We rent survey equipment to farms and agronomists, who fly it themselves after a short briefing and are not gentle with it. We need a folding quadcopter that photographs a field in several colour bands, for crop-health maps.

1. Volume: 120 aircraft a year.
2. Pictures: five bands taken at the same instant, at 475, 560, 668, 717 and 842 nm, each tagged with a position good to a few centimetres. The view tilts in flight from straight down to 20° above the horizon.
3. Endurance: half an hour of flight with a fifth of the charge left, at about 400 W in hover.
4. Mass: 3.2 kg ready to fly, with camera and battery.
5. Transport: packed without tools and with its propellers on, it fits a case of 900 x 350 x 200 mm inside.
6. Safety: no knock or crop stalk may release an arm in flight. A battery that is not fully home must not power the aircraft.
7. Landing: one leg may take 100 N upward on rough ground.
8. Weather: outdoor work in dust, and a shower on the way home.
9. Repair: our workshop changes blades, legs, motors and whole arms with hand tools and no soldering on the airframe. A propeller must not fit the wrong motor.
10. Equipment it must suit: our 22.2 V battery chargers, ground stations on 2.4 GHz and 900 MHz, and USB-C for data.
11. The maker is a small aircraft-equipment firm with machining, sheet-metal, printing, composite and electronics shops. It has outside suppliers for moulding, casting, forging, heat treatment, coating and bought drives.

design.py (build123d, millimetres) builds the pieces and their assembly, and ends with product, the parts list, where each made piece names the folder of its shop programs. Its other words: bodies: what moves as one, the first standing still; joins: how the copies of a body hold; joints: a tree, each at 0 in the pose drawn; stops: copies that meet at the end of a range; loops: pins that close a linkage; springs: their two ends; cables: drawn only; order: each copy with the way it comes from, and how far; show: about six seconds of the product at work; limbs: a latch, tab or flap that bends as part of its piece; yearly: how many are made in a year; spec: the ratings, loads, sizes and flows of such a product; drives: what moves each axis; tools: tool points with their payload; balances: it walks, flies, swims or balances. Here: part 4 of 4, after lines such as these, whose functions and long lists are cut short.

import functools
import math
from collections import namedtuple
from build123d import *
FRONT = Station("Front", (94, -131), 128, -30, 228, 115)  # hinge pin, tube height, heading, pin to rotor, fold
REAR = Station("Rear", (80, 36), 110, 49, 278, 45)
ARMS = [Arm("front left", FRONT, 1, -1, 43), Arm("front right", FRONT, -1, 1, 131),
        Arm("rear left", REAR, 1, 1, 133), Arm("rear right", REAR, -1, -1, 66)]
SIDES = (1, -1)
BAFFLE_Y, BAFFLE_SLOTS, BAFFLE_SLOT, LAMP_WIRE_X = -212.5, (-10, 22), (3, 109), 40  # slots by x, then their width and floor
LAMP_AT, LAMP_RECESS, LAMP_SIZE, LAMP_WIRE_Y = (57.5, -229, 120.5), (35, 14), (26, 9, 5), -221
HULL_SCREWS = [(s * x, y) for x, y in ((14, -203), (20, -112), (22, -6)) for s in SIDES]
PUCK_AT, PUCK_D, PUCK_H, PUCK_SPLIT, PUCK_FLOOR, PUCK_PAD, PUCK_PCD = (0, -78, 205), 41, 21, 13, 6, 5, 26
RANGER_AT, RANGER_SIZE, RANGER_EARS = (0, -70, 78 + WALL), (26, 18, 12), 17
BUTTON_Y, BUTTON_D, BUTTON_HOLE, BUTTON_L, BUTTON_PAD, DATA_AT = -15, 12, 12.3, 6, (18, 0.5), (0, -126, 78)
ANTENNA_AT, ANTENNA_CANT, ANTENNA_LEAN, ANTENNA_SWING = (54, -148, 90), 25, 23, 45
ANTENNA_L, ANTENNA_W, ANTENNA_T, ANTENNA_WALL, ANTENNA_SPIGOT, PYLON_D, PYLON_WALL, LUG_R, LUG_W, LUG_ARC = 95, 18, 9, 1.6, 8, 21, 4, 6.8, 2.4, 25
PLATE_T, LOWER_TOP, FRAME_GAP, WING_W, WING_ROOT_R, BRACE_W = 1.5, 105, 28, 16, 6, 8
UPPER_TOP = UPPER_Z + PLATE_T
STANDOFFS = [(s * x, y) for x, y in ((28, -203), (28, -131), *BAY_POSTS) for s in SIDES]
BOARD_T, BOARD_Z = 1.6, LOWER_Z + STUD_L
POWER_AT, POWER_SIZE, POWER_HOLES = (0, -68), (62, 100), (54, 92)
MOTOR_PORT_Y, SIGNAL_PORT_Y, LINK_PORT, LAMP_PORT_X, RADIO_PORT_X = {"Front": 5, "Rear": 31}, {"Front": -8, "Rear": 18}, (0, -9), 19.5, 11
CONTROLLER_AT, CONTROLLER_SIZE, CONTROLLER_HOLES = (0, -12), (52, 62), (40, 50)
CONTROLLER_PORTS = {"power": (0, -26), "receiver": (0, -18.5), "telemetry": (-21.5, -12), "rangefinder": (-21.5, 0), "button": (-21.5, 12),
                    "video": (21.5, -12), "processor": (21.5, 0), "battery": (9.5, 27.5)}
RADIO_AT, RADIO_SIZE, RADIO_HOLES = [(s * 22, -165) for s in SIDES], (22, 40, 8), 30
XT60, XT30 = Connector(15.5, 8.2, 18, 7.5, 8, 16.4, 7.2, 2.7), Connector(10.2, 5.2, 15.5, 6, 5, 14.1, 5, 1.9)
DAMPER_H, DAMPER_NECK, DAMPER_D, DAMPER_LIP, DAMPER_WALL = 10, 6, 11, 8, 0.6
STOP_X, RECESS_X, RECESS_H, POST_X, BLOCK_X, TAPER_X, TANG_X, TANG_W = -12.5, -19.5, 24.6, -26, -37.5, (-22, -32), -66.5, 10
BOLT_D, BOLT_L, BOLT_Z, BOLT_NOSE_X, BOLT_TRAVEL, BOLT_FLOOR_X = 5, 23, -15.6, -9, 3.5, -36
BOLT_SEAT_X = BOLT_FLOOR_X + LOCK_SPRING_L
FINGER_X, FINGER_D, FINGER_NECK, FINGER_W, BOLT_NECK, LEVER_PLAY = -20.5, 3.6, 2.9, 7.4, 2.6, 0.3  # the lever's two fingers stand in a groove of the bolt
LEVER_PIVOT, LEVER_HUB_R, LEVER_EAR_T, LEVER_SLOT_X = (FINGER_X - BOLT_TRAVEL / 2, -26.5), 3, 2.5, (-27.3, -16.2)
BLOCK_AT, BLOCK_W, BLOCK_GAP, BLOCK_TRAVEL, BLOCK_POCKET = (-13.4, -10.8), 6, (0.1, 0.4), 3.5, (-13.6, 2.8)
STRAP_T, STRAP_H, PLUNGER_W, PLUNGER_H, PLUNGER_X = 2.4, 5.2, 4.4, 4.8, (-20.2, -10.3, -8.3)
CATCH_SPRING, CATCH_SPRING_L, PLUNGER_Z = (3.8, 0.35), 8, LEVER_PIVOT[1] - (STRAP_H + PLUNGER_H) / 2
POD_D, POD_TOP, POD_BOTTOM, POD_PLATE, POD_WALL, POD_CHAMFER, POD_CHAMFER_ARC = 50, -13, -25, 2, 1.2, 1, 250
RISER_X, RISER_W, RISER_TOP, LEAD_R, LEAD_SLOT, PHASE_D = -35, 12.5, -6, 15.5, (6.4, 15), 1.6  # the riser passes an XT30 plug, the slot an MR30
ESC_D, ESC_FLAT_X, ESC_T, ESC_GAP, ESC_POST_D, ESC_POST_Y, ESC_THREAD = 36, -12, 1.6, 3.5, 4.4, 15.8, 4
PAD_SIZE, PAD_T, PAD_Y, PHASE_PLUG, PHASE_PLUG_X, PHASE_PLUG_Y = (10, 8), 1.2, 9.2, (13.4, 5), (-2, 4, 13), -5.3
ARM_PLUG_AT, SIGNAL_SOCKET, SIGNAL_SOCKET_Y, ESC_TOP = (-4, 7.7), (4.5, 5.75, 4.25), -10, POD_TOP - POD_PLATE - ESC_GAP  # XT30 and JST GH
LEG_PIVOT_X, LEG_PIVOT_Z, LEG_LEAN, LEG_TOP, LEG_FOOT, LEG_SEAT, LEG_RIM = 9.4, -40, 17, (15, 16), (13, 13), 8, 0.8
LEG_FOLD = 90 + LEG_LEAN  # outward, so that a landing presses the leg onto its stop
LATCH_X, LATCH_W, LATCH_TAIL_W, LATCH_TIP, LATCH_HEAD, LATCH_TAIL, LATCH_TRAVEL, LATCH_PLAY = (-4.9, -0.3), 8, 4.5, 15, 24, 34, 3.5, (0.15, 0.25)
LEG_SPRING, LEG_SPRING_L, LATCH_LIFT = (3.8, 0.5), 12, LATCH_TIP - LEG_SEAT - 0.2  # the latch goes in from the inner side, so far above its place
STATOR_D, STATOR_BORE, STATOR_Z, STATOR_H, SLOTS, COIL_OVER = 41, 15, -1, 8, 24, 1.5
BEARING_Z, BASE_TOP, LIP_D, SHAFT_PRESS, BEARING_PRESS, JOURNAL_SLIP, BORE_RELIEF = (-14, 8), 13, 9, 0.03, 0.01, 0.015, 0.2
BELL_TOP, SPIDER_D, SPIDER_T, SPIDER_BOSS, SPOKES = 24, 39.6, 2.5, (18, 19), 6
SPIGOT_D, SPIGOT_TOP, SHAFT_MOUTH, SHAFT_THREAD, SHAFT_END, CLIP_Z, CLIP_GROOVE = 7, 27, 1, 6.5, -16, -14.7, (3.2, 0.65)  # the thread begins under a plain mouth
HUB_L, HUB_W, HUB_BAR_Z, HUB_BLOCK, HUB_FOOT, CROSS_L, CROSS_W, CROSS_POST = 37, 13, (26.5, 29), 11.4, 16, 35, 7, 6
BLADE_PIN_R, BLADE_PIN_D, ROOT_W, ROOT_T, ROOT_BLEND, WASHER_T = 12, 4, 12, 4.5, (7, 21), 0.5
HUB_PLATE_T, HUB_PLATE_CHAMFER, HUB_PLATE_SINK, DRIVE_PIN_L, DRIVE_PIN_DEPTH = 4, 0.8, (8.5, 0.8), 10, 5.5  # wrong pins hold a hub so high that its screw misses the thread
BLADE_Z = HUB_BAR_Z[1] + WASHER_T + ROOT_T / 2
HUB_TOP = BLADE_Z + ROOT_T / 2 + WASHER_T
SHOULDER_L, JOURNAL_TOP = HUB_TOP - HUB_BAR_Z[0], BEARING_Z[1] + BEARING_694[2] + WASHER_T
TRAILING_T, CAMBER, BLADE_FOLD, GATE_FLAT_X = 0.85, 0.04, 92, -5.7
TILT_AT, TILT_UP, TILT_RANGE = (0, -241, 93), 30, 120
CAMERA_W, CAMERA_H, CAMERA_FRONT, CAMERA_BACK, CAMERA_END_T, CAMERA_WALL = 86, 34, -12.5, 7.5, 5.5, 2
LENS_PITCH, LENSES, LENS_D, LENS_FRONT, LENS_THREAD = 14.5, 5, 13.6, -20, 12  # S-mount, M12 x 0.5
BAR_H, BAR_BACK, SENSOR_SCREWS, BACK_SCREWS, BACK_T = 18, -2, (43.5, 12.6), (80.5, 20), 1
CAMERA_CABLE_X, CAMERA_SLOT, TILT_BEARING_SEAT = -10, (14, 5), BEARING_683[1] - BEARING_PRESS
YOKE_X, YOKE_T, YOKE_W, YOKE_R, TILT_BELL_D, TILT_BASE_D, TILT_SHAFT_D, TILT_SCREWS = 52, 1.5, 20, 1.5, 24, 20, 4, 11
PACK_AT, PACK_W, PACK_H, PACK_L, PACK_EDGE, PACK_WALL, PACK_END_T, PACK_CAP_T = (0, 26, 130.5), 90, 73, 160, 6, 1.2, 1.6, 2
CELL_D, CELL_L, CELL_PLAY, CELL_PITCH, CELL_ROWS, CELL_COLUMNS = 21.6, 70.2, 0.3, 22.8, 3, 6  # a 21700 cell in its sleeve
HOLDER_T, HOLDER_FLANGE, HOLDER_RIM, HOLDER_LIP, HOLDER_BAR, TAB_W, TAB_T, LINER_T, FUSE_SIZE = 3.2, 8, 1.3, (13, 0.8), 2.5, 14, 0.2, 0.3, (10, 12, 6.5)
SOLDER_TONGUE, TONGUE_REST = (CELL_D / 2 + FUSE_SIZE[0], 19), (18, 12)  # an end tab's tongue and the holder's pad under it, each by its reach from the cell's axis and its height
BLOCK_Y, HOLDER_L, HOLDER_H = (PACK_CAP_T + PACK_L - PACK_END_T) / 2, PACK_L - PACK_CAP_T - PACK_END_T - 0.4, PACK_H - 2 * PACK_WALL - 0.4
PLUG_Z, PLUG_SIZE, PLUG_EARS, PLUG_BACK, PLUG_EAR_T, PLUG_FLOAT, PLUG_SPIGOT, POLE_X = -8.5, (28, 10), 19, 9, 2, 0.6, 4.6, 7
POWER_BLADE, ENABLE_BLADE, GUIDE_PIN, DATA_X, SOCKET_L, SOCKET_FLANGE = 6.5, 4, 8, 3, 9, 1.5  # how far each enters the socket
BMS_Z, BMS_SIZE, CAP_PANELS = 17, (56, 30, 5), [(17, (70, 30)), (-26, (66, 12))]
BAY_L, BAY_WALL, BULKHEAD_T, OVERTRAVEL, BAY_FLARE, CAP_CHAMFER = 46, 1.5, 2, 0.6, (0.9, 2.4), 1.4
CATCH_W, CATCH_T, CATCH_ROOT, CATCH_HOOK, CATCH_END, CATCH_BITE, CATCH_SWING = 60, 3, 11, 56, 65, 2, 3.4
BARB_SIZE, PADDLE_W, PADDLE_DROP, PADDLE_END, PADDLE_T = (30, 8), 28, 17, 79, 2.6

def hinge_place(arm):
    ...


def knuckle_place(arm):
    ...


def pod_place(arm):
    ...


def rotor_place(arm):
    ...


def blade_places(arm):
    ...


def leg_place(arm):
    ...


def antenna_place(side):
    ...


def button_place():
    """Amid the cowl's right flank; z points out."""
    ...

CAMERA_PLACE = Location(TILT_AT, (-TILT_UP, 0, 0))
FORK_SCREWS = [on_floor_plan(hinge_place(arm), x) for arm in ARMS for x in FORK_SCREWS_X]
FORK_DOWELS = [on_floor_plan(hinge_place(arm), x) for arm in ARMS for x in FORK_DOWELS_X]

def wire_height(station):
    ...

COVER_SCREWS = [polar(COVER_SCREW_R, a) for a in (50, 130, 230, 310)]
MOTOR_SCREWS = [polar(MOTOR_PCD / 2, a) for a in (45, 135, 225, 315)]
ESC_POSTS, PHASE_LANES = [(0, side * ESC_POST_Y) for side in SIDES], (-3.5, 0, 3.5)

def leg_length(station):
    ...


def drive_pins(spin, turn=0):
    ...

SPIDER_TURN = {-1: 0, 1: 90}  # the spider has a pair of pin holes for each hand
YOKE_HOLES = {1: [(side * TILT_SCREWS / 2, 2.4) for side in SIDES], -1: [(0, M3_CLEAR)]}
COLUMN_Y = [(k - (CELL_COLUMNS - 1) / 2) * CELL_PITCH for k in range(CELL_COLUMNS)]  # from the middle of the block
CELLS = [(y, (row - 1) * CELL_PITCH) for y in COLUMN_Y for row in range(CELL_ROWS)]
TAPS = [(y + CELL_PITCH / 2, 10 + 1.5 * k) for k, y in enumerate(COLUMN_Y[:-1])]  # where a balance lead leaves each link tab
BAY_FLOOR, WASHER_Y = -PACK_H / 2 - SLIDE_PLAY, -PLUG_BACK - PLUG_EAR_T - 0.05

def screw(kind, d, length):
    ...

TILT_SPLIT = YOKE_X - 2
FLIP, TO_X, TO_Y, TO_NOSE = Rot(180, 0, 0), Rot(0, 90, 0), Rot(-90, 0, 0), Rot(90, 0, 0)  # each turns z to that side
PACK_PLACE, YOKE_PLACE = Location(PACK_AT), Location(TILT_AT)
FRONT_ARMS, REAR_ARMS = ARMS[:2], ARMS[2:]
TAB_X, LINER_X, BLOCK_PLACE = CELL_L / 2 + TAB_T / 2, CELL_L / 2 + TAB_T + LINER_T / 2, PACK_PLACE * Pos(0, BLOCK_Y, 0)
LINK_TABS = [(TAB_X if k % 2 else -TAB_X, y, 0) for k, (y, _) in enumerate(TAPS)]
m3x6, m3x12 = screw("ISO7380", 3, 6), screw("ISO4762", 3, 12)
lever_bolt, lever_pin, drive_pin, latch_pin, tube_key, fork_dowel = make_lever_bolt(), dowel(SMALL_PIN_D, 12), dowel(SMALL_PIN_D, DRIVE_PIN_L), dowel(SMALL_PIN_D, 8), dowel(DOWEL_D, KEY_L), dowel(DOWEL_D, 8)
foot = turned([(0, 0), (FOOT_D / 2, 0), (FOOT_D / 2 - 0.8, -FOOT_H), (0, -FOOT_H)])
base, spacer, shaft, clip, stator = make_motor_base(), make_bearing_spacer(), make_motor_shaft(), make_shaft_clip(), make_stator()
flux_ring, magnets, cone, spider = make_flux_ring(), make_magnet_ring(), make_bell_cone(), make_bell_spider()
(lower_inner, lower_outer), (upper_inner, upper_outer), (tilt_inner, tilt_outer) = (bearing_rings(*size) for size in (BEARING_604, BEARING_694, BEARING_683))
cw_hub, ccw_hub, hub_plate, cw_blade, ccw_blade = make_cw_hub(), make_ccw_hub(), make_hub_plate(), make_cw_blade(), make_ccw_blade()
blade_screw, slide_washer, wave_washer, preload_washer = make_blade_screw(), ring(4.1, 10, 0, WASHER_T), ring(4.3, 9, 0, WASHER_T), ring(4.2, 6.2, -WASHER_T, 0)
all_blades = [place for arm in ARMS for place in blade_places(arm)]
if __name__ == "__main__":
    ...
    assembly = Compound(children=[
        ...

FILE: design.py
        *[leg_place(arm) * Pos(0, 0, -leg_length(arm.station)) * Rot(0, -LEG_LEAN, 0) * foot for arm in ARMS],  # Foot
        *[pod_place(arm) * base for arm in ARMS],  # Motor base
        *[pod_place(arm) * Pos(*at, POD_TOP - POD_PLATE) * FLIP * m3x6 for arm in ARMS for at in MOTOR_SCREWS],  # Motor screw, thread lock
        *[pod_place(arm) * stator for arm in ARMS],  # Motor stator
        *[pod_place(arm) * Pos(0, 0, BEARING_Z[0]) * lower_outer for arm in ARMS],  # Lower bearing outer ring
        *[pod_place(arm) * Pos(0, 0, BEARING_Z[0]) * lower_inner for arm in ARMS],  # Lower bearing inner ring
        *[pod_place(arm) * Pos(0, 0, BEARING_Z[1]) * upper_outer for arm in ARMS],  # Upper bearing outer ring
        *[pod_place(arm) * Pos(0, 0, BEARING_Z[1]) * upper_inner for arm in ARMS],  # Upper bearing inner ring
        *[pod_place(arm) * Pos(0, 0, JOURNAL_TOP) * preload_washer for arm in ARMS],  # Bearing wave washer
        *[pod_place(arm) * spacer for arm in ARMS],  # Bearing spacer
        *[rotor_place(arm) * shaft for arm in ARMS],  # Motor shaft
        *[rotor_place(arm) * Pos(0, 0, CLIP_Z + 0.025) * clip for arm in ARMS],  # Shaft clip
        *[rotor_place(arm) * flux_ring for arm in ARMS],  # Flux ring
        *[rotor_place(arm) * magnets for arm in ARMS],  # Rotor magnets
        *[rotor_place(arm) * cone for arm in ARMS],  # Bell cone
        *[rotor_place(arm) * Rot(0, 0, SPIDER_TURN[arm.spin]) * spider for arm in ARMS],  # Bell spider
        *[rotor_place(arm) * Pos(*at, SPIDER_BOSS[1]) * drive_pin for arm in ARMS for at in drive_pins(arm.spin)],  # Drive pin
        *[rotor_place(arm) * cw_hub for arm in ARMS if arm.spin < 0],  # CW hub
        *[rotor_place(arm) * ccw_hub for arm in ARMS if arm.spin > 0],  # CCW hub
        *[place * Pos(0, 0, HUB_BAR_Z[0] - BLADE_Z) * FLIP * blade_screw for place in all_blades],  # Blade screw, thread lock
        *[place * Pos(0, 0, -ROOT_T / 2 - WASHER_T) * slide_washer for place in all_blades],  # Blade washer
        *[place * Pos(0, 0, ROOT_T / 2) * wave_washer for place in all_blades],  # Blade wave washer
        *[place * cw_blade for arm in ARMS if arm.spin < 0 for place in blade_places(arm)],  # CW blade
        *[place * ccw_blade for arm in ARMS if arm.spin > 0 for place in blade_places(arm)],  # CCW blade
        *[rotor_place(arm) * Pos(0, 0, HUB_TOP) * hub_plate for arm in ARMS],  # Hub plate
        *[rotor_place(arm) * Pos(0, 0, HUB_TOP + HUB_PLATE_T - HUB_PLATE_SINK[1]) * screw("ISO7380", 4, 16) for arm in ARMS],  # Propeller screw, thread lock
    ])


# ================================================================ Product
def made(name, material, finish, **more):
    return {name: {"folder": name.lower().replace(" ", "_"), "material": material, "finish": finish, **more}}


def bought(name, what, finish=None, **more):
    return {name: {"bought": what, **({"finish": finish} if finish else {}), **more}}


def fastener(name, size, finish="blackened steel"):
    """Stainless, and black-oxided unless it is left bright."""
    return bought(name, size, finish, material=STAINLESS)


def thread(d, pitch, start, end, male=False):
    return {"male": male, "d": d, "pitch": pitch, "from": start, "to": end}


ALLOY, NYLON, FLAME_RETARDANT, STAINLESS = "aluminium 6061-T6", "PA12", "PA12 FR", "stainless steel 304"
BLACK, SHELL_GREY, BLACK_PLASTIC = "#1d1e20 anodised", "#45484d paint", "#232426 plastic"
TILT_MOTOR = "brushless gimbal motor 2004, 220 rpm/V, with magnetic encoder and driver, 12 V 0.35 A, 0.7 A peak"
PIECES = {}

for entry in [
    *(made(name, NYLON, SHELL_GREY) for name in ("Canopy", "Cowl")),
    *(made(name, NYLON, "#34363a paint") for name in ("Hull", "Nose cap")), made("Battery case", FLAME_RETARDANT, "#34363a paint"),
    *(made(name, FLAME_RETARDANT, BLACK_PLASTIC) for name in ("Battery cap", "Cell holder")),
    *(made(name, NYLON, BLACK_PLASTIC) for name in ("Puck base", "Puck cap", "Antenna sleeve", "Battery bay", "Lock lever", "Lever catch",
                                                     "Pod cover", "Front leg", "Rear leg", "Leg latch")),
    *(made(name, ALLOY, BLACK) for name in ("Lower plate", "Upper plate", "Front fork", "Rear fork", "Motor pod", "Leg bracket", "Motor base",
                                             "Bell spider", "CW hub", "CCW hub", "Hub plate", "Camera housing", "Camera back")),
    *(made(name, "aluminium 7075-T6", BLACK) for name in ("Front knuckle", "Rear knuckle")),
    made("Lens bezel", ALLOY, "#3c3d40 anodised"), made("Bell cone", ALLOY, "#c4202a anodised"), made("Bearing spacer", ALLOY, "aluminium"),
    made("Camera yoke", "aluminium 5052-H32", BLACK), made("Flux ring", "mild steel S235", "black paint"), made("Hinge bush", "acetal (POM)", BLACK_PLASTIC),
    *(made(name, "stainless steel 420", "stainless steel") for name in ("Hinge pin", "Lever bolt", "Motor shaft")), made("Camera stub", "stainless steel 303", "stainless steel"),
    *(made(name, STAINLESS, "stainless steel") for name in ("Lock spring", "Catch spring", "Leg spring")),
    *(made(name, "PA6-GF30", "#4a4b4e plastic") for name in ("CW blade", "CCW blade")),
    *(made(name, "FR4", "green") for name in ("Power board", "Flight controller")), made("Tab liner", "card", "card"),
    *(fastener(name, "ISO7380 M3x6") for name in ("Lower frame screw, thread lock", "Upper frame screw, thread lock", "Board screw, thread lock", "Radio screw, thread lock", "Cover screw, thread lock",
                                                  "Hull screw, thread lock", "Nose cap screw, thread lock", "Stub screw, thread lock", "Motor screw, thread lock")),
    fastener("Knuckle clamp screw, thread lock", "ISO4762 M3x10"), fastener("Pod clamp screw, thread lock", "ISO4762 M3x12"),
    *(fastener(name, "ISO7045 M2x4") for name in ("Tilt motor screw, thread lock", "Bezel screw, thread lock")),
    *(fastener(name, "ISO7045 M2x6") for name in ("Sensor screw, thread lock", "Camera back screw, thread lock")),
    *(bought(name, "TAPPING 2.2x9.5") for name in ("Puck screw", "Rangefinder screw", "Bay plug screw", "Battery cap screw")),
    fastener("Controller screw, thread lock", "ISO7045 M2x5"), fastener("Pod cover screw, thread lock", "ISO7380 M2.5x12"),
    fastener("Tilt set screw, thread lock", "ISO4026 M3x6"), fastener("Hinge locknut", "ISO10511 M4"),
    fastener("Propeller screw, thread lock", "ISO7380 M4x16", "stainless steel"),
    bought("Hull nut", "CLINCH M3"), bought("Nose cap nut", "CLINCH M3"), bought("Board standoff", "STANDOFF M3x6"), bought("Cover insert", "INSERT M3x4"),
    *(fastener(name, size, "stainless steel") for name, size in (("Leg pin", "knurled pin 4 x 14, plain but for a straight knurl 3.5 long at one end"), ("Latch pin", "grooved pin 2 x 8 to ISO 8741"),
                                                                 ("Drive pin", "ISO2338 2x10"), ("Fork dowel", "ISO2338 2.5x8"), ("Upper fork dowel", "ISO2338 2.5x6"),
                                                                 ("Tube key", "ISO2338 2.5x6"), ("Lever pin", "ISO2338 2x12"), ("Shaft clip", "DIN6799 3.2"),
                                                                 ("Bay plug washer", "large washer 2.7 x 8 x 0.8 to DIN 9021"))),
    bought("Blade screw, thread lock", "low-head shoulder screw 4 x 8, M3 x 4", "blackened steel", material="alloy steel 42CrMo4",
           threads=[thread(3, 0.5, [0, 0, -SHOULDER_L], [0, 0, -SHOULDER_L - HUB_PLATE_T], male=True)]),
    bought("Foot", "FOOT 10x3", "black rubber"),
    # Wave washers are drawn flat, at their fitted height
    *(bought(name, f"light wave spring washer {size}, {force} N at a height of 0.5, free height 1", "stainless steel", material="stainless spring steel 301", flexible=True, grams=grams)
      for name, size, force, grams in (("Blade wave washer", "4.3 x 9", 15, 0.1), ("Leg wave washer", "4.3 x 9", 15, 0.1),
                                       ("Bearing wave washer", "4.2 x 6.2", 8, 0.03), ("Antenna wave washer", "8.4 x 16", 20, 0.1))),
    *(bought(name, "PTFE washer 4 x 10 x 0.5", "white plastic", material="PTFE") for name in ("Blade washer", "Leg washer")),
    bought("Antenna push-on ring", "push-on retaining ring for 8 mm shafts", "stainless steel", material="stainless spring steel 301", grams=0.4),
    bought("Frame standoff", "round standoff 5 x 28, tapped M3", BLACK, material=ALLOY, threads=[thread(3, 0.5, [0, 0, 0], [0, 0, FRAME_GAP])]),
    bought("Controller damper", "hollow push-in damper ball 11 x 10, silicone gel, 0.1 N/mm", "#c9ced4 rubber", material="silicone"),
    bought("Camera damper", "hollow push-in damper ball 11 x 10, silicone 30 Shore A, 1 N/mm", "#3b78b8 rubber", material="silicone"),
    bought("Bay cushion", "self-adhesive urethane foam pad 12 x 16 x 22, 18 N when squeezed by 40%", "black rubber", material="foam"),
    bought("Front tube", "woven carbon fibre tube 20 x 18, cut to 190.5 and notched", "#2a2b2d plastic", material="carbon fibre", grams=17.5),
    bought("Rear tube", "woven carbon fibre tube 20 x 18, cut to 240.5 and notched", "#2a2b2d plastic", material="carbon fibre", grams=22),
    *(bought(f"{level} bearing {side} ring", f"ball bearing {size}", "steel", material="bearing steel 100Cr6", grams=grams)
      for level, size, outer in (("Lower", "604ZZ 4 x 12 x 4", 1.6), ("Upper", "694ZZ 4 x 11 x 4", 1.2)) for side, grams in (("inner", 0.5), ("outer", outer))),
    *(bought(f"Tilt bearing {side} ring", "BEARING 683") for side in ("inner", "outer")),
    *(bought(name, "frameless brushless outrunner motor 41 x 8, 24 slots, 22 magnets, sensorless, 380 rpm/V, 22.2 V 20 A", finish, grams=grams)
      for name, finish, grams in (("Motor stator", "copper", 58), ("Rotor magnets", "steel", 17))),
    bought("Speed controller", "round sensorless brushless speed controller, 6S 40 A, coated, with XT30, MR30 and signal sockets, current sensing and a set limit", "green plastic", grams=11),
    bought("Phase plug", "MR30 three-pole cable plug, 15 A, 30 A peak", "#e0b020 plastic", grams=0.9),
    bought("Thermal pad", "self-adhesive thermal gap pad 10 x 8 x 1.5, squeezed to 1.2", "grey rubber", material="silicone", grams=0.3),
    bought("Tilt motor stator", TILT_MOTOR, BLACK, grams=11,
           threads=[thread(2, 0.4, [YOKE_X, y, 0], [YOKE_X - 3.5, y, 0]) for y, _ in YOKE_HOLES[1]]),
    bought("Tilt motor rotor", TILT_MOTOR, BLACK, grams=6),
    bought("Lens barrel", "S-mount lens, 5.5 mm f/2.8", "#8d8f93 paint", material=ALLOY, grams=2,
           threads=[thread(LENS_THREAD, 0.5, [0, 0, -3], [0, 0, LENS_FRONT - BAR_BACK + 3.5], male=True)]),
    bought("Lens glass", "S-mount lens, 5.5 mm f/2.8", "#0f2622 plastic", material="glass", grams=1.5),
    bought("Band filter", "band-pass filter 10 x 1, one of 475, 560, 668, 717 and 842 nm", "clear", material="glass", grams=0.2),
    bought("Sensor board", "camera board with five 1.2 MP global-shutter image sensors and a common trigger", "green plastic", grams=8),
    bought("Image processor", "image processor module with heat sink and microSD, 12 V 5 W", "aluminium", grams=32),
    *(bought(name, what, "aluminium", grams=grams, threads=[thread(3, 0.5, [0, side * RADIO_HOLES / 2, 0], [0, side * RADIO_HOLES / 2, 6]) for side in SIDES])
      for name, what, grams in (("Video radio", "2.4 GHz video and control radio module, 12 V 3 W", 14), ("Telemetry radio", "900 MHz telemetry radio module, 5 V 1 W", 12))),
    bought("Antenna radiator", "printed dipole antenna 82 x 10 with U.FL lead", "green plastic", grams=1.5),
    bought("RTK receiver", "RTK GNSS receiver with antenna and compass, 5 V 0.2 A", "white plastic", grams=20),
    bought("Rangefinder", "laser rangefinder module, 5 V 0.1 A", BLACK_PLASTIC, grams=5),
    *(bought(name, "sealed push button switch 12 mm with LED, 24 V 0.1 A", BLACK_PLASTIC, grams=2, threads=[thread(BUTTON_D, 0.75, [0, 0, 0], [0, 0, -BUTTON_L], male=True)])
      for name in ("Arming button", "Battery button")),
    *(bought(name, "panel nut M12 x 0.75", "steel", material=ALLOY, threads=[thread(BUTTON_D, 0.75, [0, 0, 0], [0, 0, 2])]) for name in ("Belly nut", "Arming button nut", "Battery button nut")),
    bought("Data socket", "waterproof USB-C panel socket with lead", BLACK_PLASTIC, grams=3, threads=[thread(BUTTON_D, 0.75, [0, 0, 0], [0, 0, -BUTTON_L], male=True)]),
    *(bought(name, f"EPDM grommet for a {hole} opening", "black rubber", material="rubber EPDM")
      for name, hole in (("Fork grommet", "13.5 x 8.5"), ("Pod grommet", "12.5 x 8"), ("Camera grommet", "14 x 5"))),
    bought("Lead grommet", "slit EPDM sealing grommet for three 1.6 mm leads in a 15 x 6.4 opening", "black rubber", material="rubber EPDM"),
    *(bought(name, what, "#e0b020 plastic", grams=grams) for name, what, grams in (
        ("Supply socket", "XT60PW board connector, 30 A, 60 A peak", 4), ("Supply plug", "XT60 cable plug, 30 A, 60 A peak", 3.5),
        ("Motor socket", "XT30PW board connector, 15 A, 30 A peak", 1.2), *((name, "XT30U cable plug, 15 A, 30 A peak", 1) for name in ("Motor plug", "Arm plug")))),
    bought("Navigation lamp", "sealed LED navigation lamp 5 V 0.5 W", "#4a2a2c plastic", grams=1.5),
    bought("Cell", "lithium-ion cell 21700, 3.7 V 4.4 Ah, 35 A", "#2f7fc1 plastic", material="steel DC01", grams=69),
    bought("Link tab", "nickel-clad copper cell tab for 2 x 3 cells, 0.2 thick", "steel", material="copper"),
    bought("End tab", "nickel-clad copper cell tab for 1 x 3 cells with solder tongue, 0.2 thick", "steel", material="copper"),
    bought("Battery fuse", "solder-in fuse 60 A 75 V", "white plastic", grams=2),
    bought("Battery management board", "6S battery management board, 60 A, with protection, balancer, gauge, thermistor and enable input", "green plastic", grams=22),
    bought("Battery socket", "keyed, flanged blade battery socket with last-mate contact, 60 A", BLACK_PLASTIC, grams=5),
    bought("Bay plug", "keyed float-mount blade battery plug with guide pins, 60 A", BLACK_PLASTIC, grams=6),
]:
    PIECES.update(entry)

UP, DOWN, AHEAD, ASTERN, LEFT, RIGHT = [0, 0, 1], [0, 0, -1], [0, -1, 0], [0, 1, 0], [1, 0, 0], [-1, 0, 0]
bodies, joints, joins, stops, springs, loops, drives, cables = {"frame": ["Lower plate-1"]}, [], [], [], [], [], [], []


def point(place, x=0, y=0, z=0):
    return [round(v, 3) for v in (place * Pos(x, y, z)).position]


def way(place, x=0, y=0, z=0):
    return [round(v, 5) for v in ((place * Pos(x, y, z)).position - place.position).normalized()]


def each(name, count, first=1):
    return [f"{name}-{n}" for n in range(first, first + count)]


def put(copies, towards=None, travel=15):
    return {"put": [copies] if isinstance(copies, str) else copies, **({"from": towards, "travel": travel} if towards else {})}


def group(name, *steps):
    return {"group": name, "steps": list(steps)}


def join(how, host, *copies):
    joins.extend([copy, host, how] for copy in copies)


def joint(name, kind, on, at, axis, copies, between=None, **more):
    """A joint and the body of the same name that it moves; between: the two copies that meet at each end of its range."""
    bodies[name] = copies
    joints.append({"name": name, "type": kind, "on": on, "moves": name, "at": at, "axis": axis, **more})
    stops.extend({"joint": name, "at": end, "between": between} for end in (more["range"] if between else []))


def cable(d, colour, *legs):
    """Each leg is a body, a place, and (point, direction) pairs in that place."""
    cables.append({"d": d, "finish": f"{colour} rubber",
                   "through": [[body, point(place, *at), way(place, *to)] for body, place, *points in legs for at, to in points]})


def aligned(arm):
    """The least turn of a rotor, its own way round, that lays its blades along the arm."""
    heading = 90 - arm.side * (90 - arm.station.heading)
    return arm.spin * (heading - arm.blades_at) % 180


def rig_arm(k, arm):
    """Bodies, joints and joins of one arm. Gives the steps that build the arm, its lock and its propeller."""
    kind, n = arm.station.name, k % 2 + 1
    own = lambda name: f"{name}-{k + 1}"
    several = lambda name, count=2: each(name, count, k * count + 1)
    fork_, knuckle_, tube, leg_ = (f"{kind} {name}-{n}" for name in ("fork", "knuckle", "tube", "leg"))
    bolt, handle, pin, block, spring = map(own, ("Lever bolt", "Lock lever", "Lever pin", "Lever catch", "Catch spring"))
    hand = "CCW" if arm.spin > 0 else "CW"
    blades, hub = each(f"{hand} blade", 2, k // 2 * 2 + 1), f"{hand} hub-{k // 2 + 1}"
    inner, outer = ([own(f"{level} bearing {side} ring") for level in ("Lower", "Upper")] for side in ("inner", "outer"))
    bushes, keys, pads = several("Hinge bush"), several("Tube key"), several("Thermal pad")
    hinge, pod_at, leg_at = hinge_place(arm), pod_place(arm), leg_place(arm)
    out, back, sideways = way(hinge, x=1), way(hinge, x=-1), way(hinge, y=1)
    fold, lock, lever, catch, rotor, stand, latch = (f"{arm.name} {name}" for name in ("arm", "lock", "lever", "catch", "rotor", "leg", "latch"))
    bracket, leg_washers, esc_screws, cover_screws = own("Leg bracket"), [own("Leg wave washer"), own("Leg washer")], several("Controller screw, thread lock"), several("Pod cover screw, thread lock", len(COVER_SCREWS))

    first = {catch: BLOCK_TRAVEL, lock: BOLT_TRAVEL, rotor: aligned(arm)}
    if arm.station is FRONT:
        behind = ARMS[k + 2]
        first = {f"{behind.name} catch": BLOCK_TRAVEL, f"{behind.name} lock": BOLT_TRAVEL, f"{behind.name} rotor": aligned(behind), f"{behind.name} arm": REAR.fold, **first}
    # The bolt holds the arm open and stowed; between the two, the locknut draws the fork's lugs lightly onto the bushes
    joint(fold, "hinge", "frame", point(hinge), [0, 0, arm.side],
          [knuckle_, tube, *bushes, *keys, *pads, *outer, *several("Motor screw, thread lock", 4), *esc_screws, *cover_screws, bracket,
           *map(own, ("Knuckle clamp screw, thread lock", "Motor pod", "Pod grommet", "Lead grommet", "Pod clamp screw, thread lock", "Speed controller", "Phase plug", "Arm plug",
                      "Pod cover", "Motor base", "Motor stator", "Bearing spacer"))],
          [knuckle_, fork_], range=[0, arm.station.fold], after=first, holds_by=[bolt, knuckle_])
    joint(lock, "slide", "frame", point(hinge, FINGER_X, 0, BOLT_Z), back, [bolt], range=[0, BOLT_TRAVEL], after={catch: BLOCK_TRAVEL})
    joint(lever, "hinge", "frame", point(hinge, LEVER_PIVOT[0], 0, LEVER_PIVOT[1]), way(hinge, y=-1), [handle, spring])
    joint(catch, "slide", lever, point(hinge, PLUNGER_X[1], 0, PLUNGER_Z), back, [block], [block, pin], range=[0, BLOCK_TRAVEL])
    springs.append({"copy": spring, "from": [lever, point(hinge, PLUNGER_X[0] - CATCH_SPRING_L, 0, PLUNGER_Z)], "to": [catch, point(hinge, PLUNGER_X[0], 0, PLUNGER_Z)]})
    loops.append({"between": [lock, lever], "type": "slot", "at": point(hinge, FINGER_X, 0, BOLT_Z), "axis": sideways, "along": UP})
    join("press", fork_, pin)
    handle_steps = [group(lever, put(handle), put(spring, out, 25), put(block, out, 25)), put(f"@{lever}", DOWN), put(pin, sideways)]
    stops.extend([{"joint": lock, "at": 0, "between": [bolt, knuckle_]}, {"joint": lock, "at": BOLT_TRAVEL, "between": [handle, fork_]}])
    joint(rotor, "hinge", fold, point(pod_at), [0, 0, arm.spin],
          [hub, *inner, *several("Drive pin"), *several("Blade screw, thread lock"), *several("Blade washer"), *several("Blade wave washer"),
           *map(own, ("Motor shaft", "Shaft clip", "Bearing wave washer", "Flux ring", "Rotor magnets", "Bell cone", "Bell spider", "Hub plate", "Propeller screw, thread lock"))])
    for i, (blade, place, washer) in enumerate(zip(blades, blade_places(arm), several("Blade wave washer"))):
        joint(f"{arm.name} blade {i + 1}", "hinge", rotor, point(place), UP, [blade], [blade, hub], range=[-BLADE_FOLD, BLADE_FOLD], holds_by=[washer, blade])
    # A landing presses the leg onto the bracket's tail; the latch takes only outward drag, and the wave washer holds the leg stowed.
    joint(stand, "hinge", fold, point(leg_at), way(leg_at, y=-1), [leg_, *leg_washers, *map(own, ("Leg pin", "Latch pin", "Leg spring", "Foot"))], [leg_, bracket],
          range=[0, LEG_FOLD], lifted=True, after={latch: LATCH_TRAVEL}, holds_by=[leg_washers[0], bracket])
    latch_x = sum(LATCH_X) / 2
    joint(latch, "slide", stand, point(leg_at, latch_x, 0, -LATCH_HEAD), way(leg_at, z=-1), [own("Leg latch")], range=[0, LATCH_TRAVEL])
    stops.extend({"joint": latch, "at": at, "between": [own("Leg latch"), other]} for at, other in ((0, bracket), (LATCH_TRAVEL, leg_)))
    springs.append({"copy": own("Lock spring"), "from": ["frame", point(hinge, BOLT_FLOOR_X, 0, BOLT_Z)], "to": [lock, point(hinge, BOLT_SEAT_X, 0, BOLT_Z)]})
    springs.append({"copy": own("Leg spring"), "from": [stand, point(leg_at, latch_x, 0, -LATCH_TAIL - LEG_SPRING_L)], "to": [latch, point(leg_at, latch_x, 0, -LATCH_TAIL)]})
    # Hover asks 0.22 N m at 3,150 rpm. Each speed controller is set to a phase current of 18.5 A, which gives 0.45 N m and 18 N of thrust, and draws 12.5 A from the pack.
    drives.append({"joint": rotor, "by": [own("Motor stator"), own("Rotor magnets")], "rated": 0.25, "peak": 0.45, "speed": 4500 * 6})

    join("press", knuckle_, *bushes, keys[0])
    join("press", fork_, own("Fork grommet"), *several("Fork dowel"), *several("Upper fork dowel"))
    join("press", own("Motor pod"), own("Pod grommet"), own("Lead grommet"), keys[1])
    join("press", own("Speed controller"), own("Phase plug"), own("Arm plug"))  # plugged by hand and held by the sprung contacts
    join("glue", tube, knuckle_, own("Motor pod"))  # both slit sockets are also screwed shut on the tube
    join("glue", own("Speed controller"), *pads)  # self-adhesive
    join("glue", own("Motor base"), own("Motor stator"))
    join("press", own("Motor base"), *outer)
    join("press", own("Motor shaft"), own("Bell spider"))
    join("snap", own("Motor shaft"), own("Shaft clip"))
    join("glue", own("Bell cone"), own("Bell spider"), own("Flux ring"))
    join("glue", own("Flux ring"), own("Rotor magnets"))
    join("press", own("Bell spider"), *several("Drive pin"))
    join("press", leg_, own("Leg pin"), own("Latch pin"))
    join("glue", leg_, own("Foot"))  # self-adhesive

    bell = group(f"{arm.name} bell", put(own("Bell spider")), put(own("Motor shaft"), DOWN, 12), put(several("Drive pin"), UP), put(own("Bell cone"), DOWN, 45),
                 put(own("Flux ring"), DOWN, 35), put(own("Rotor magnets"), DOWN, 30))
    motor = group(f"{arm.name} motor", put(own("Motor base")), put([inner[1], outer[1]], DOWN, 30), put(own("Bearing spacer"), DOWN, 25), put([inner[0], outer[0]], DOWN, 8),
                  put(own("Motor stator"), UP, 20), put(own("Bearing wave washer"), UP), bell, put(f"@{arm.name} bell", UP, 35), put(own("Shaft clip"), way(rotor_place(arm), x=-1), 8))
    strut = group(f"{arm.name} strut", put(leg_), put(own("Foot"), DOWN, 5), put(own("Leg spring"), way(leg_at, z=1), 55),
                  {"put": [own("Leg latch")], "path": [[LATCH_LIFT * v for v in way(leg_at, z=1)], [12 * v for v in way(leg_at, x=-1)]]}, put(own("Latch pin"), way(leg_at, x=1)))
    gear = group(f"{arm.name} landing gear", put(bracket), strut, put(f"@{arm.name} strut", way(leg_at, z=-1), 28), put(leg_washers, back), put(own("Leg pin"), sideways, 20))
    controller = group(f"{arm.name} controller", put(own("Speed controller")), put(pads, UP))
    plug_in = lambda plug, nose: {"put": [own(plug)], "path": [[(nose + 0.3) * v for v in back], [0, 0, -15]]}
    boom = group(f"{arm.name} boom", put(knuckle_), put(bushes[0], UP, 10), put(bushes[1], DOWN, 10), put(keys[0], way(knuckle_place(arm), y=1)), put(tube, out, 30),
                 put(own("Knuckle clamp screw, thread lock"), [0, 0, -arm.side]), put(own("Motor pod"), out, 25), put(keys[1], sideways),
                 put(own("Pod clamp screw, thread lock"), sideways), put(own("Pod grommet"), DOWN, 20), motor, put(f"@{arm.name} motor", UP, 30), put(own("Lead grommet"), DOWN, 20),
                 put(several("Motor screw, thread lock", 4), DOWN, 20), controller, put(f"@{arm.name} controller", DOWN), put(esc_screws, DOWN), plug_in("Phase plug", 5))
    # The arm's harness is drawn through fork, knuckle and tube with its plugs on; the pod is shut after both are in.
    closing = [put(own("Motor plug"), [arm.side, 0, 0]), plug_in("Arm plug", XT30.nose), put(own("Pod cover"), DOWN, 20), gear, put(f"@{arm.name} landing gear", DOWN), put(cover_screws, DOWN)]
    # Blades are paired by weight to 0.05 g; bell and propeller are each balanced on a mandrel with epoxy putty, to 4 g mm
    propeller = group(f"{arm.name} propeller", put(hub), put(several("Blade washer"), UP), put(blades, UP), put(several("Blade wave washer"), UP), put(own("Hub plate"), UP),
                      put(several("Blade screw, thread lock"), DOWN))
    return ([put(own("Fork grommet"), out, 42), put(own("Lock spring"), out, 50), put(bolt, out, 45), *handle_steps, boom, put(f"@{arm.name} boom", out, 35),
             put(own("Hinge pin"), UP, 55), put(own("Hinge locknut"), DOWN, 10), *closing],
            [propeller, put(f"@{arm.name} propeller", UP), put(own("Propeller screw, thread lock"), UP, 20)])


arm_steps, propeller_steps = ([step for steps in stage for step in steps] for stage in zip(*(rig_arm(k, arm) for k, arm in enumerate(ARMS))))

# ---------------------------------------------------------------- Antennas, camera and battery
antenna_steps = []
for n, (side, name) in enumerate(zip(SIDES, ("left antenna", "right antenna")), 1):
    place = antenna_place(side)
    blade, wire, washer, keeper = (f"Antenna {part}-{n}" for part in ("sleeve", "radiator", "wave washer", "push-on ring"))
    joint(name, "hinge", "frame", point(place), way(place, z=1), [blade, wire, washer, keeper], [blade, "Hull-1"],
          range=[-ANTENNA_SWING, ANTENNA_SWING], holds_by=[washer, "Hull-1"])
    join("glue", blade, wire)
    join("press", blade, keeper)  # the ring's teeth bite into the spigot
    antenna_steps += [group(name, put(blade), put(wire, way(place, x=-1), ANTENNA_L + 10)), put(f"@{name}", way(place, z=1), 12),
                      *({"put": [copy], "path": [[12 * v for v in way(place, z=-1)], [-side * 30, 0, 80]]} for copy in (washer, keeper))]

barrels, glasses, filters = (each(name, LENSES) for name in ("Lens barrel", "Lens glass", "Band filter"))
joint("camera tilt", "hinge", "frame", list(TILT_AT), LEFT,
      ["Camera housing-1", "Lens bezel-1", "Sensor board-1", "Camera back-1", "Camera grommet-1", "Tilt motor rotor-1", "Tilt set screw, thread lock-1", "Tilt bearing outer ring-1",
       *barrels, *glasses, *filters, *each("Bezel screw, thread lock", 4), *each("Sensor screw, thread lock", 4), *each("Camera back screw, thread lock", 4)], range=[0, TILT_RANGE])
# The tilt motor gives 0.043 N m an ampere of phase current; the camera's imbalance asks 0.008 N m at most, and nothing at the nadir.
drives.append({"joint": "camera tilt", "by": ["Tilt motor stator-1", "Tilt motor rotor-1"], "rated": 0.015, "peak": 0.03, "speed": 120})
for lens, element, band in zip(barrels, glasses, filters):
    join("glue", lens, element, band)  # each lens is then focused on its thread and locked with varnish
join("press", "Camera housing-1", "Tilt bearing outer ring-1")
join("snap", "Camera back-1", "Camera grommet-1")
join("press", "Camera stub-1", "Tilt bearing inner ring-1")  # a light push fit
lens_side, back_side = way(CAMERA_PLACE, y=-1), way(CAMERA_PLACE, y=1)
# The bearing is pressed onto the stub by its inner ring, then into the bare housing by its outer ring, so that neither press loads the balls.
pivot = group("tilt pivot", put("Camera stub-1"), put(["Tilt bearing inner ring-1", "Tilt bearing outer ring-1"], LEFT))
camera = group("camera", put("Camera housing-1"), pivot, put("@tilt pivot", RIGHT),
               put("Lens bezel-1", lens_side), put(each("Bezel screw, thread lock", 4), back_side, 25), put([*barrels, *glasses], lens_side, 20),
               put(filters, back_side), put("Sensor board-1", back_side), put(each("Sensor screw, thread lock", 4), back_side),
               put(["Tilt motor stator-1", "Tilt motor rotor-1"], LEFT), put("Tilt set screw, thread lock-1", back_side), put("Camera back-1", back_side), put("Camera grommet-1", back_side),
               put(each("Camera back screw, thread lock", 4), back_side))
gimbal_steps = [put(each("Camera damper", 4), UP), put("Camera yoke-1", UP, 70), camera, put("@camera", DOWN, 35),
                put(each("Tilt motor screw, thread lock", 2), LEFT), put("Stub screw, thread lock-1", RIGHT)]

cells, link_tabs, end_tabs, liners = each("Cell", len(CELLS)), each("Link tab", len(LINK_TABS)), each("End tab", 2), each("Tab liner", 2)
column = lambda k, count=1: cells[k * CELL_ROWS:(k + count) * CELL_ROWS]
joint("battery", "slide", "frame", list(PACK_AT), ASTERN,
      ["Battery case-1", "Battery cap-1", "Battery socket-1", "Battery management board-1", "Battery button-1", "Battery button nut-1", *each("Battery cap screw", 4), *each("Cell holder", 2),
       "Battery fuse-1", *cells, *link_tabs, *end_tabs, *liners],
      range=[-OVERTRAVEL, CATCH_END], comes_out=True, after={"catch": CATCH_SWING}, holds_by=["Battery case-1", "Battery bay-1"])
# The cushions push the pack back against the catch. If the catch has not shut, they push the pack out until the enable blade has left its socket.
stops.append({"joint": "battery", "at": -OVERTRAVEL, "between": ["Battery cap-1", "Battery bay-1"]})
limbs = [{"name": "catch", "of": "Battery bay-1", "axis": RIGHT, "range": [0, CATCH_SWING], "at": point(PACK_PLACE, 0, CATCH_ROOT, BAY_FLOOR - CATCH_T / 2),
          "box": [[-CATCH_W / 2 - 0.5, CATCH_ROOT, BAY_FLOOR - PADDLE_DROP - 5], [CATCH_W / 2 + 0.5, PADDLE_END + 1, BAY_FLOOR + 0.5]]}]
join("glue", "Battery bay-1", *each("Bay cushion", 2))  # self-adhesive
join("glue", liners[0], *link_tabs[1::2], *end_tabs)
join("glue", liners[1], *link_tabs[::2])
join("solder", end_tabs[1], "Battery fuse-1")
for holder_copy in each("Cell holder", 2):
    join("glue", holder_copy, *cells)
for k, tab in enumerate(link_tabs):  # spot welds, not seams
    join("weld", tab, *column(k, 2))
for k, tab in zip((0, CELL_COLUMNS - 1), end_tabs):
    join("weld", tab, *column(k))
join("glue", "Battery cap-1", "Battery socket-1", "Battery management board-1")
# The fuse and every lead are soldered to their tabs on the bench, before these are welded to the cells.
pack = group("pack", put("Battery case-1"), put("Battery button-1", ASTERN), put("Battery button nut-1", AHEAD, PACK_L),
             group("cell block", put("Cell holder-1"), put(cells, RIGHT, 12), put("Cell holder-2", RIGHT, 12), put(link_tabs[::2], RIGHT), put([*link_tabs[1::2], end_tabs[0]], LEFT),
                   group("fused tab", put(end_tabs[1]), put("Battery fuse-1", LEFT)), put("@fused tab", LEFT), put(liners[0], LEFT), put(liners[1], RIGHT)),
             put("@cell block", AHEAD, PACK_L),
             group("pack end", put("Battery cap-1"), put("Battery socket-1", AHEAD), put("Battery management board-1", ASTERN)),
             put("@pack end", AHEAD), put(each("Battery cap screw", 4), AHEAD))

# ---------------------------------------------------------------- Frame and shell
frame_screws, board_studs = len(FORK_SCREWS) + len(STANDOFFS), each("Board standoff", 8)
# Clinch nuts and standoffs are pressed until the sheet flows into their grooves; the covers' knurled inserts are melted in
join("press", "Lower plate-1", *each("Hull nut", len(HULL_SCREWS)), *board_studs)
join("press", "Upper plate-1", *each("Nose cap nut", 2))
join("press", "Canopy-1", *each("Cover insert", 4))
join("press", "Cowl-1", *each("Cover insert", 4, 5))
join("solder", "Power board-1", "Supply socket-1", *each("Motor socket", 4))
for socket, plug in zip(["Supply socket-1", *each("Motor socket", 4)], ["Supply plug-1", *each("Motor plug", 4)]):
    join("press", socket, plug)  # plugged by hand and held by the sprung contacts
join("glue", "Hull-1", *each("Navigation lamp", 2))
join("glue", "Puck base-1", "Puck cap-1", "RTK receiver-1")
for host, name in (("Upper plate-1", "Controller damper"), ("Flight controller-1", "Controller damper"), ("Upper plate-1", "Camera damper"), ("Camera yoke-1", "Camera damper")):
    join("snap", host, *each(name, 4))
order = [
    put("Lower plate-1"), put(each("Hull nut", len(HULL_SCREWS)), UP), put(board_studs, DOWN),
    group("power unit", put("Power board-1"), put(["Supply socket-1", *each("Motor socket", 4)], UP)), put("@power unit", UP), put("Image processor-1", UP), put(each("Board screw, thread lock", 8), UP),
    put([*each("Front fork", 2), *each("Frame standoff", len(STANDOFFS))], UP), *(put(copy, way(hinge_place(arm), x=1), 35) for copy, arm in zip(each("Rear fork", 2), REAR_ARMS)),
    put(each("Fork dowel", len(FORK_DOWELS)), DOWN), put(each("Lower frame screw, thread lock", frame_screws), DOWN),
    group("bay", put("Battery bay-1"), put("Bay plug-1", AHEAD, 20), put(each("Bay plug washer", 2), AHEAD), put(each("Bay plug screw", 2), AHEAD), put(each("Bay cushion", 2), ASTERN)),
    put("@bay", UP, 40), put("Supply plug-1", ASTERN, 10),
    group("upper deck", put("Upper plate-1"), put(each("Nose cap nut", 2), DOWN), put(["Video radio-1", "Telemetry radio-1"], UP), put(each("Radio screw, thread lock", 4), DOWN),
          *gimbal_steps),
    put("@upper deck", UP, 70), put(each("Upper fork dowel", len(FORK_DOWELS)), UP), put(each("Upper frame screw, thread lock", frame_screws), UP), put(each("Controller damper", 4), UP), put("Flight controller-1", UP),
    *arm_steps,
    put("Nose cap-1", AHEAD, 30), put(each("Nose cap screw, thread lock", 2), UP),
    group("hull", put("Hull-1"), *antenna_steps, put("Rangefinder-1", UP), put(each("Rangefinder screw", 2), UP), put("Data socket-1", DOWN),
          put("Belly nut-1", UP), put("Navigation lamp-1", LEFT), put("Navigation lamp-2", RIGHT)),
    put("@hull", DOWN, 70), put(each("Hull screw, thread lock", len(HULL_SCREWS)), DOWN, 35),
    group("cowl", put("Cowl-1"), put(each("Cover insert", 4, 5), DOWN), put("Arming button-1", way(button_place(), z=1)), put("Arming button nut-1", way(button_place(), z=-1))), put("@cowl", UP, 50),
    group("canopy", put("Canopy-1"), put(each("Cover insert", 4), DOWN), put("Puck base-1", UP), put(each("Puck screw", 3), DOWN), put("RTK receiver-1", UP), put("Puck cap-1", UP)),
    put("@canopy", UP, 50), put(each("Cover screw, thread lock", 8), DOWN, 65),
    pack, put("@pack", ASTERN, CATCH_END + 5), *propeller_steps,
]

# ---------------------------------------------------------------- Wiring
# Rails:  22.2 V, 18 A in hover and 50 A at peak: cells, 60 A fuse on the positive tab, management board, blade plug, XT60, shunts on the power board; 12 AWG throughout.
#         5 V A, 1 A: flight controller, and through it RTK receiver, telemetry radio, rangefinder and arming button.
#         5 V B, 0.2 A: navigation lamps, and stand-by supply of the flight controller.
#         12 V, 1.1 A: image processor (which feeds camera and tilt motor) and video radio.
# Rotors: XT30 and a 16 AWG pair to the 40 A speed controller in each pod, DShot pair from the flight controller by way of the power board, three phase leads, which get their MR30 plug when the motor is built.
#         Each arm's harness has an XT30 and a GH plug at both ends. Every hole of the airframe passes its lead's plug, so nothing is soldered there.
# Pack:   the management board has all seven nodes of the stack: the minus lead, five balance leads and a sense lead from the positive tab, which also feeds it.
#         Its enable input goes to the socket's short contact, which the bay plug straps to minus; an SMBus pair takes charge and warnings to the flight controller.
# Tilt:   driver and encoder are in the motor; 12 V and a serial line come from the image processor.
# Timing: the RTK receiver's time pulse goes straight to the image processor, and each exposure's pulse comes back to its event input.
# Stop:   the button on the cowl only allows arming; the transmitter starts and stops the rotors, and the speed controllers stop when their signal fails.
#         The battery button opens the pack's switch.
# Plugs:  each kind of lead has its own size of latching JST GH plug: 2 ways for motor signals and SMBus, 3 for the arming button, 4 for serial ports, 5 for 12 V,
#         6 for the RTK receiver and 10 between the boards. The lamps have Pico-Clasp plugs, the antennas U.FL. None is drawn, and a bundle is drawn as one lead
WORLD, COIL_R = Location(), 12.5
CONTROLLER_TOP, PORT_Z, RADIO_Z = UPPER_TOP + DAMPER_H + BOARD_T, BOARD_Z + BOARD_T + 2.5, UPPER_TOP + RADIO_SIZE[2] / 2
for arm in ARMS:
    kind, s, hinge, pod_at, body = arm.station.name, arm.side, hinge_place(arm), pod_place(arm), f"{arm.name} arm"
    z, toward = wire_height(arm.station), math.copysign(1, arm.station.pin[1])
    socket_z, plug_x, (plus_y, minus_y) = ESC_TOP - ESC_T - 2.5, ARM_PLUG_AT[0] - XT30.grip, (ARM_PLUG_AT[1] + side * XT30.pitch / 2 for side in SIDES)
    for d, colour, lane, dy, end_x, end_y in ((2.4, "red", 1, 3, plug_x, plus_y), (1.8, "white", 0, -3, ESC_FLAT_X + 1, SIGNAL_SOCKET_Y), (2.4, "black", -1, 0, plug_x, minus_y)):
        y, dz = POWER_AT[1] + (MOTOR_PORT_Y[kind] - s * lane * XT30.pitch / 2 if lane else SIGNAL_PORT_Y[kind]), 2.4 * lane
        cable(d, colour,
              ("frame", WORLD, ((s * (POWER_SIZE[0] / 2 + XT30.grip * abs(lane)), y, PORT_Z), (s, 0, 0)), ((s * 43.5, y + toward * 7.5, PORT_Z + 2.5 + dz), (0, toward, 0)),
               ((s * 55, POWER_AT[1] + MOTOR_PORT_Y[kind] + toward * 29, arm.station.z + z + dz), (-0.2 * s, toward, 0))),
              ("frame", hinge, ((-33, 0, z + dz), LEFT), ((RECESS_X, 0, z + dz), LEFT)),
              (body, hinge, ((0, s * 5, z / 2 + dz), LEFT), ((18, 0, dz), LEFT)),
              (body, pod_at, ((-60, dy, 3), LEFT), ((-39, dy, 3), LEFT), ((-31, dy, -5), DOWN), ((-31, dy, -14.5), DOWN),
               ((-23.5, (dy + end_y) / 2, socket_z + 0.3), (1, (end_y - dy) / 12, -0.1)), ((end_x, end_y, socket_z), LEFT)))
    for y, colour in zip(PHASE_LANES, ("yellow", "blue", "orange")):
        cable(PHASE_D, colour, (body, pod_at, ((-LEAD_R, y, STATOR_Z - COIL_OVER), DOWN), ((-LEAD_R, y, ESC_TOP + 1), DOWN),
                                ((6 - LEAD_R, y - 1.6, socket_z), (1, -0.5, 0)), ((PHASE_PLUG_X[0], PHASE_PLUG_Y + y, socket_z), LEFT)))

for s, colour in zip(SIDES, ("red", "black")):
    # A full turn in each supply lead lets the bay plug float, and the XT60 be drawn out.
    x, y, z, top = XT60.pitch / 2, POWER_AT[1] + POWER_SIZE[1] / 2 + XT60.grip, PORT_Z + 1.6, PACK_AT[2] + PLUG_Z
    turn = [((s * (x + COIL_R - COIL_R * math.cos(k * math.pi / 2)), y + 8 - COIL_R * math.sin(k * math.pi / 2), top + (z - top) * k / 4), (s * math.sin(k * math.pi / 2), -math.cos(k * math.pi / 2), 0)) for k in range(5)]
    cable(4, colour, ("frame", WORLD, ((s * POLE_X, PACK_AT[1] - PLUG_BACK - PLUG_EAR_T, top), AHEAD), *turn, ((s * x, y, z), AHEAD)))
    cable(1.6, "black", ("frame", WORLD, ((s * LAMP_PORT_X, POWER_AT[1] - POWER_SIZE[1] / 2, PORT_Z), AHEAD), ((s * 21, -136, 119), (0.4 * s, -1, 0)), ((s * 34, -165, 120), AHEAD),
                         ((s * LAMP_WIRE_X, BAFFLE_Y, LAMP_AT[2]), AHEAD), ((s * 52, LAMP_WIRE_Y, LAMP_AT[2]), (s, 0, 0)), ((s * LAMP_AT[0], LAMP_WIRE_Y, LAMP_AT[2]), (s, 0, 0))))
    cable(1.2, "grey", ("frame", WORLD, ((s * 33, -156, RADIO_Z), (s, 0, 0)), ((s * 41, -155, 130), DOWN), ((s * 38.5, -150, 104), (-0.15 * s, 0, -1)), ((s * 35, ANTENNA_AT[1], 89), DOWN)),
          (f"{'left' if s > 0 else 'right'} antenna", antenna_place(s), ((0, 0, -12), UP), ((0, 0, 0.5), UP), ((4.5, 0, 4.5), LEFT), ((13, 0, ANTENNA_WALL + 1.5), LEFT)))


def from_controller(port, lane, height, *onward):
    """A lead that rises from a socket of the flight controller and runs forward over the upper plate."""
    x, y = CONTROLLER_AT[0] + CONTROLLER_PORTS[port][0], CONTROLLER_AT[1] + CONTROLLER_PORTS[port][1]
    cable(2, "black", ("frame", WORLD, ((x, y, CONTROLLER_TOP), UP), ((x, y, CONTROLLER_TOP + height - 8), UP), ((x, y - 8, CONTROLLER_TOP + height), AHEAD),
                       *([((lane, -90, CONTROLLER_TOP + height - 4), AHEAD)] if lane else []), *onward))


link_y, power_front, processor_back, processor_front = POWER_AT[1] + LINK_PORT[1], POWER_AT[1] - POWER_SIZE[1] / 2, -140, -196
from_controller("power", 0, 14, ((0, link_y, 138), DOWN), ((0, link_y, BOARD_Z + BOARD_T), DOWN))
from_controller("receiver", 0, 22, ((0, PUCK_AT[1], 190), UP), ((0, PUCK_AT[1], PUCK_AT[2] + PUCK_FLOOR), UP))
from_controller("telemetry", -24, 14, ((-22, -135, RADIO_Z + 1), AHEAD), ((-22, -145, RADIO_Z), AHEAD))
from_controller("video", 24, 14, ((26, -135, RADIO_Z + 1), AHEAD), ((26, -145, RADIO_Z), AHEAD))
from_controller("processor", 12, 19, ((5, -125, 138), DOWN), ((5, -133, 122), (0, -1, -0.6)), ((5, -143, BOARD_Z + 6), (0, -1, -1)))
from_controller("rangefinder", -12, 19, ((-4, -125, 138), DOWN), ((-4, -125, 100), DOWN), ((-4, -110, 87), ASTERN), ((-4, RANGER_AT[1] - RANGER_SIZE[1] / 2, 87), ASTERN))
x, y = (a + b for a, b in zip(CONTROLLER_AT, CONTROLLER_PORTS["button"]))
cable(2, "black", ("frame", WORLD, ((x, y, CONTROLLER_TOP), UP), ((x - 8, y - 8, CONTROLLER_TOP + 13), (-1, -1, 0.3))),
      ("frame", button_place(), ((0, 0, -BUTTON_L), UP)))
cable(1.6, "yellow", ("frame", WORLD, ((0, PUCK_AT[1] - 2.2, PUCK_AT[2] + PUCK_FLOOR), DOWN), ((0, PUCK_AT[1] - 2.2, 194), DOWN), ((1, -129, 140), DOWN),
                      ((1, -134, 124), (0, -1, -0.8)), ((1, -143, BOARD_Z + 6), (0, -1, -1))))
cable(2, "grey", ("frame", Pos(DATA_AT), ((0, 0, BUTTON_L + 2), UP), ((8, -1, 25), UP)), ("frame", WORLD, ((8, processor_back, PORT_Z), AHEAD)))
cable(2, "black", ("frame", WORLD, ((0, power_front, PORT_Z), AHEAD), ((0, processor_back, PORT_Z), AHEAD)))
cable(1.6, "black", ("frame", WORLD, ((RADIO_PORT_X, power_front, PORT_Z), AHEAD), ((12, -127, 123), UP), ((14, -128, 131), (0.2, -0.3, 1)), ((16, -138, RADIO_Z), AHEAD), ((16, -145, RADIO_Z), AHEAD)))
cable(1.6, "blue", ("frame", WORLD, ((4, -193, BOARD_Z + 6), UP), ((8, -200, 126), (0.3, -0.6, 1)), ((13, -202, 134), UP), ((16, -192, RADIO_Z + 1), ASTERN), ((16, -185, RADIO_Z), ASTERN)))
for lane, colour in ((-1, "red"), (0, "white"), (1, "black")):
    cable(0.9, colour, ("frame", WORLD, ((8 + lane, processor_front, PORT_Z), AHEAD), ((BAFFLE_SLOTS[1], BAFFLE_Y + 1, 113 + lane), AHEAD), ((32, -217, 112 + lane), LEFT), ((44, lane - 220, 109), (1, -0.8, -0.5)),
                        *(((TILT_SPLIT + 1, TILT_AT[1] + 0.8 * r + 0.6 * lane, TILT_AT[2] + 0.6 * r - 0.8 * lane), (0, -0.8, -0.6)) for r in (TILT_BELL_D / 2 + 2, TILT_BASE_D / 2))))
cable(1, "#c8872a", ("frame", WORLD, ((CAMERA_CABLE_X, processor_front, PORT_Z), AHEAD), ((CAMERA_CABLE_X, BAFFLE_Y, 112), (0, -1, -0.3))),
      ("camera tilt", CAMERA_PLACE, ((CAMERA_CABLE_X, CAMERA_BACK + 4, 0), AHEAD), ((CAMERA_CABLE_X, BAR_BACK + 4, 0), AHEAD)))
# Inside the pack every lead lies on a liner, taped down.
side_x, first_y, last_y = LINER_X + LINER_T / 2, BLOCK_Y + COLUMN_Y[0], BLOCK_Y + COLUMN_Y[-1]
cable(4, "red", ("battery", PACK_PLACE, ((side_x + 3.5, last_y + CELL_D / 2, 0), AHEAD), ((side_x + 2.1, 100, PLUG_Z), AHEAD), ((side_x + 2.1, 50, PLUG_Z), AHEAD),
                 ((side_x + 5.5, 19, PLUG_Z - 4), AHEAD), ((30, 7.5, PLUG_Z - 4), RIGHT), ((14, 11, PLUG_Z), RIGHT), ((POLE_X, 11, PLUG_Z), RIGHT)))
cable(4, "black", ("battery", PACK_PLACE, ((CELL_L / 2, first_y - SOLDER_TONGUE[0] + 6, 1), RIGHT), ((26, 9.2, 3), (-1, 0, 0.3)), ((16, 9, 5), RIGHT)))
cable(1, "red", ("battery", PACK_PLACE, ((TAB_X + 0.6, last_y + CELL_D / 2 + 5, 8), (0.2, -1, 0)), ((side_x + 0.6, last_y + CELL_D / 2, 8), AHEAD), ((side_x + 0.6, 100, 8), AHEAD),
                 ((side_x + 0.7, 14, 10.3), AHEAD), ((31, 8.5, 10.3), (-1, -0.2, 0)), ((22, 7.6, 10.3), RIGHT)))
for x, colour in ((-DATA_X, "green"), (0, "violet"), (DATA_X, "yellow")):  # SMBus and enable, in the pack and behind the bay plug
    cable(0.9, colour, ("battery", PACK_PLACE, ((x, SOCKET_L + 0.45, PLUG_Z), UP), ((x, SOCKET_L + 0.45, -3), UP), ((x, PACK_CAP_T + BMS_SIZE[2] + 0.45, 5), UP)))
    back, z, (port_x, port_y) = PACK_AT[1] - PLUG_BACK - PLUG_EAR_T, PACK_AT[2] + PLUG_Z + 3.5, (a + b for a, b in zip(CONTROLLER_AT, CONTROLLER_PORTS["battery"]))
    if x:
        lane = port_x + x / 5
        cable(0.9, colour, ("frame", WORLD, ((x, back, z), AHEAD), ((x / 3, 4, 133), UP), ((x / 3 + 2, 10, 139), ASTERN), ((lane, 17, 139), ASTERN), ((lane, 22, 144), UP), ((lane, 22, 152), UP),
                            ((lane, (22 + port_y) / 2, 155.3), AHEAD), ((lane, port_y, 152), DOWN), ((lane, port_y, CONTROLLER_TOP), DOWN)))
    else:
        cable(0.9, colour, ("frame", WORLD, ((0, back, z - 7), AHEAD), ((-POLE_X / 2, back - POLE_X / 2, z - 7), RIGHT), ((-POLE_X, back, z - 7), ASTERN)))
cable(4, "black", ("battery", PACK_PLACE, ((-POLE_X, 9, 8), DOWN), ((-POLE_X, 10.6, -2), (0, 0.25, -1)), ((-POLE_X, 11, PLUG_Z), DOWN)))
for (x, y, _), (_, z) in zip(LINK_TABS, TAPS):  # a balance lead from each tab
    s = math.copysign(1, x)
    cable(1, "white", ("battery", PACK_PLACE, ((s * (TAB_X + 0.6), BLOCK_Y + y, z), (0.5 * s, -1, 0)), ((s * (side_x + 0.6), BLOCK_Y + y - 4, z), AHEAD), ((s * (side_x + 0.7), 14, z), AHEAD),
                       ((s * 31, 8.5, z), (-s, -0.2, 0)), ((s * 22, 7.6, z), (-s, 0, 0))))
cable(1.2, "blue", ("battery", PACK_PLACE, ((-BUTTON_D / 2, PACK_L - 5, 0), RIGHT), ((-32, PACK_L - 5, PLUG_Z), RIGHT), ((-side_x - 0.8, 147, PLUG_Z), AHEAD), ((-side_x - 0.8, 13, PLUG_Z), AHEAD),
                    ((-31, 8, PLUG_Z), (1, -0.2, 0.3)), ((-22, 7.7, 4), (0.3, 0, 1))))

spin = lambda turns, park=False: {f"{arm.name} rotor": 360 * turns + park * aligned(arm) for arm in ARMS}
product = {
    "name": "Folding crop survey quadcopter", "yearly": 120, "balances": True, "pieces": PIECES, "bodies": bodies, "joins": joins, "joints": joints, "stops": stops,
    "loops": loops, "limbs": limbs, "springs": springs, "drives": drives, "cables": cables, "order": order,
    "tools": [{"on": "Camera housing-1", "at": list(TILT_AT), "payload_kg": 0.15}],
    "show": [{"move": {**spin(3), "camera tilt": TILT_RANGE}, "seconds": 1.5, "steady": True}, {"move": spin(6), "seconds": 1.5, "steady": True},
             {"move": {**spin(7, True), "camera tilt": 0}, "seconds": 1}, {"move": {f"{arm.name} catch": BLOCK_TRAVEL for arm in ARMS}, "seconds": 0.2},
             {"move": {f"{arm.name} lock": BOLT_TRAVEL for arm in ARMS}, "seconds": 0.3},
             {"move": {f"{arm.name} arm": REAR.fold for arm in REAR_ARMS}, "seconds": 0.8}, {"move": {f"{arm.name} arm": FRONT.fold for arm in FRONT_ARMS}, "seconds": 1.2},
             {"move": {f"{arm.name} lock": 0 for arm in ARMS}, "seconds": 0.3}, {"move": {f"{arm.name} catch": 0 for arm in ARMS}, "seconds": 0.2}],
    "spec": {"grams": 3200, "volts": 22.2, "watts": 400, "run_hours": 0.5, "use": "outdoor"},
}
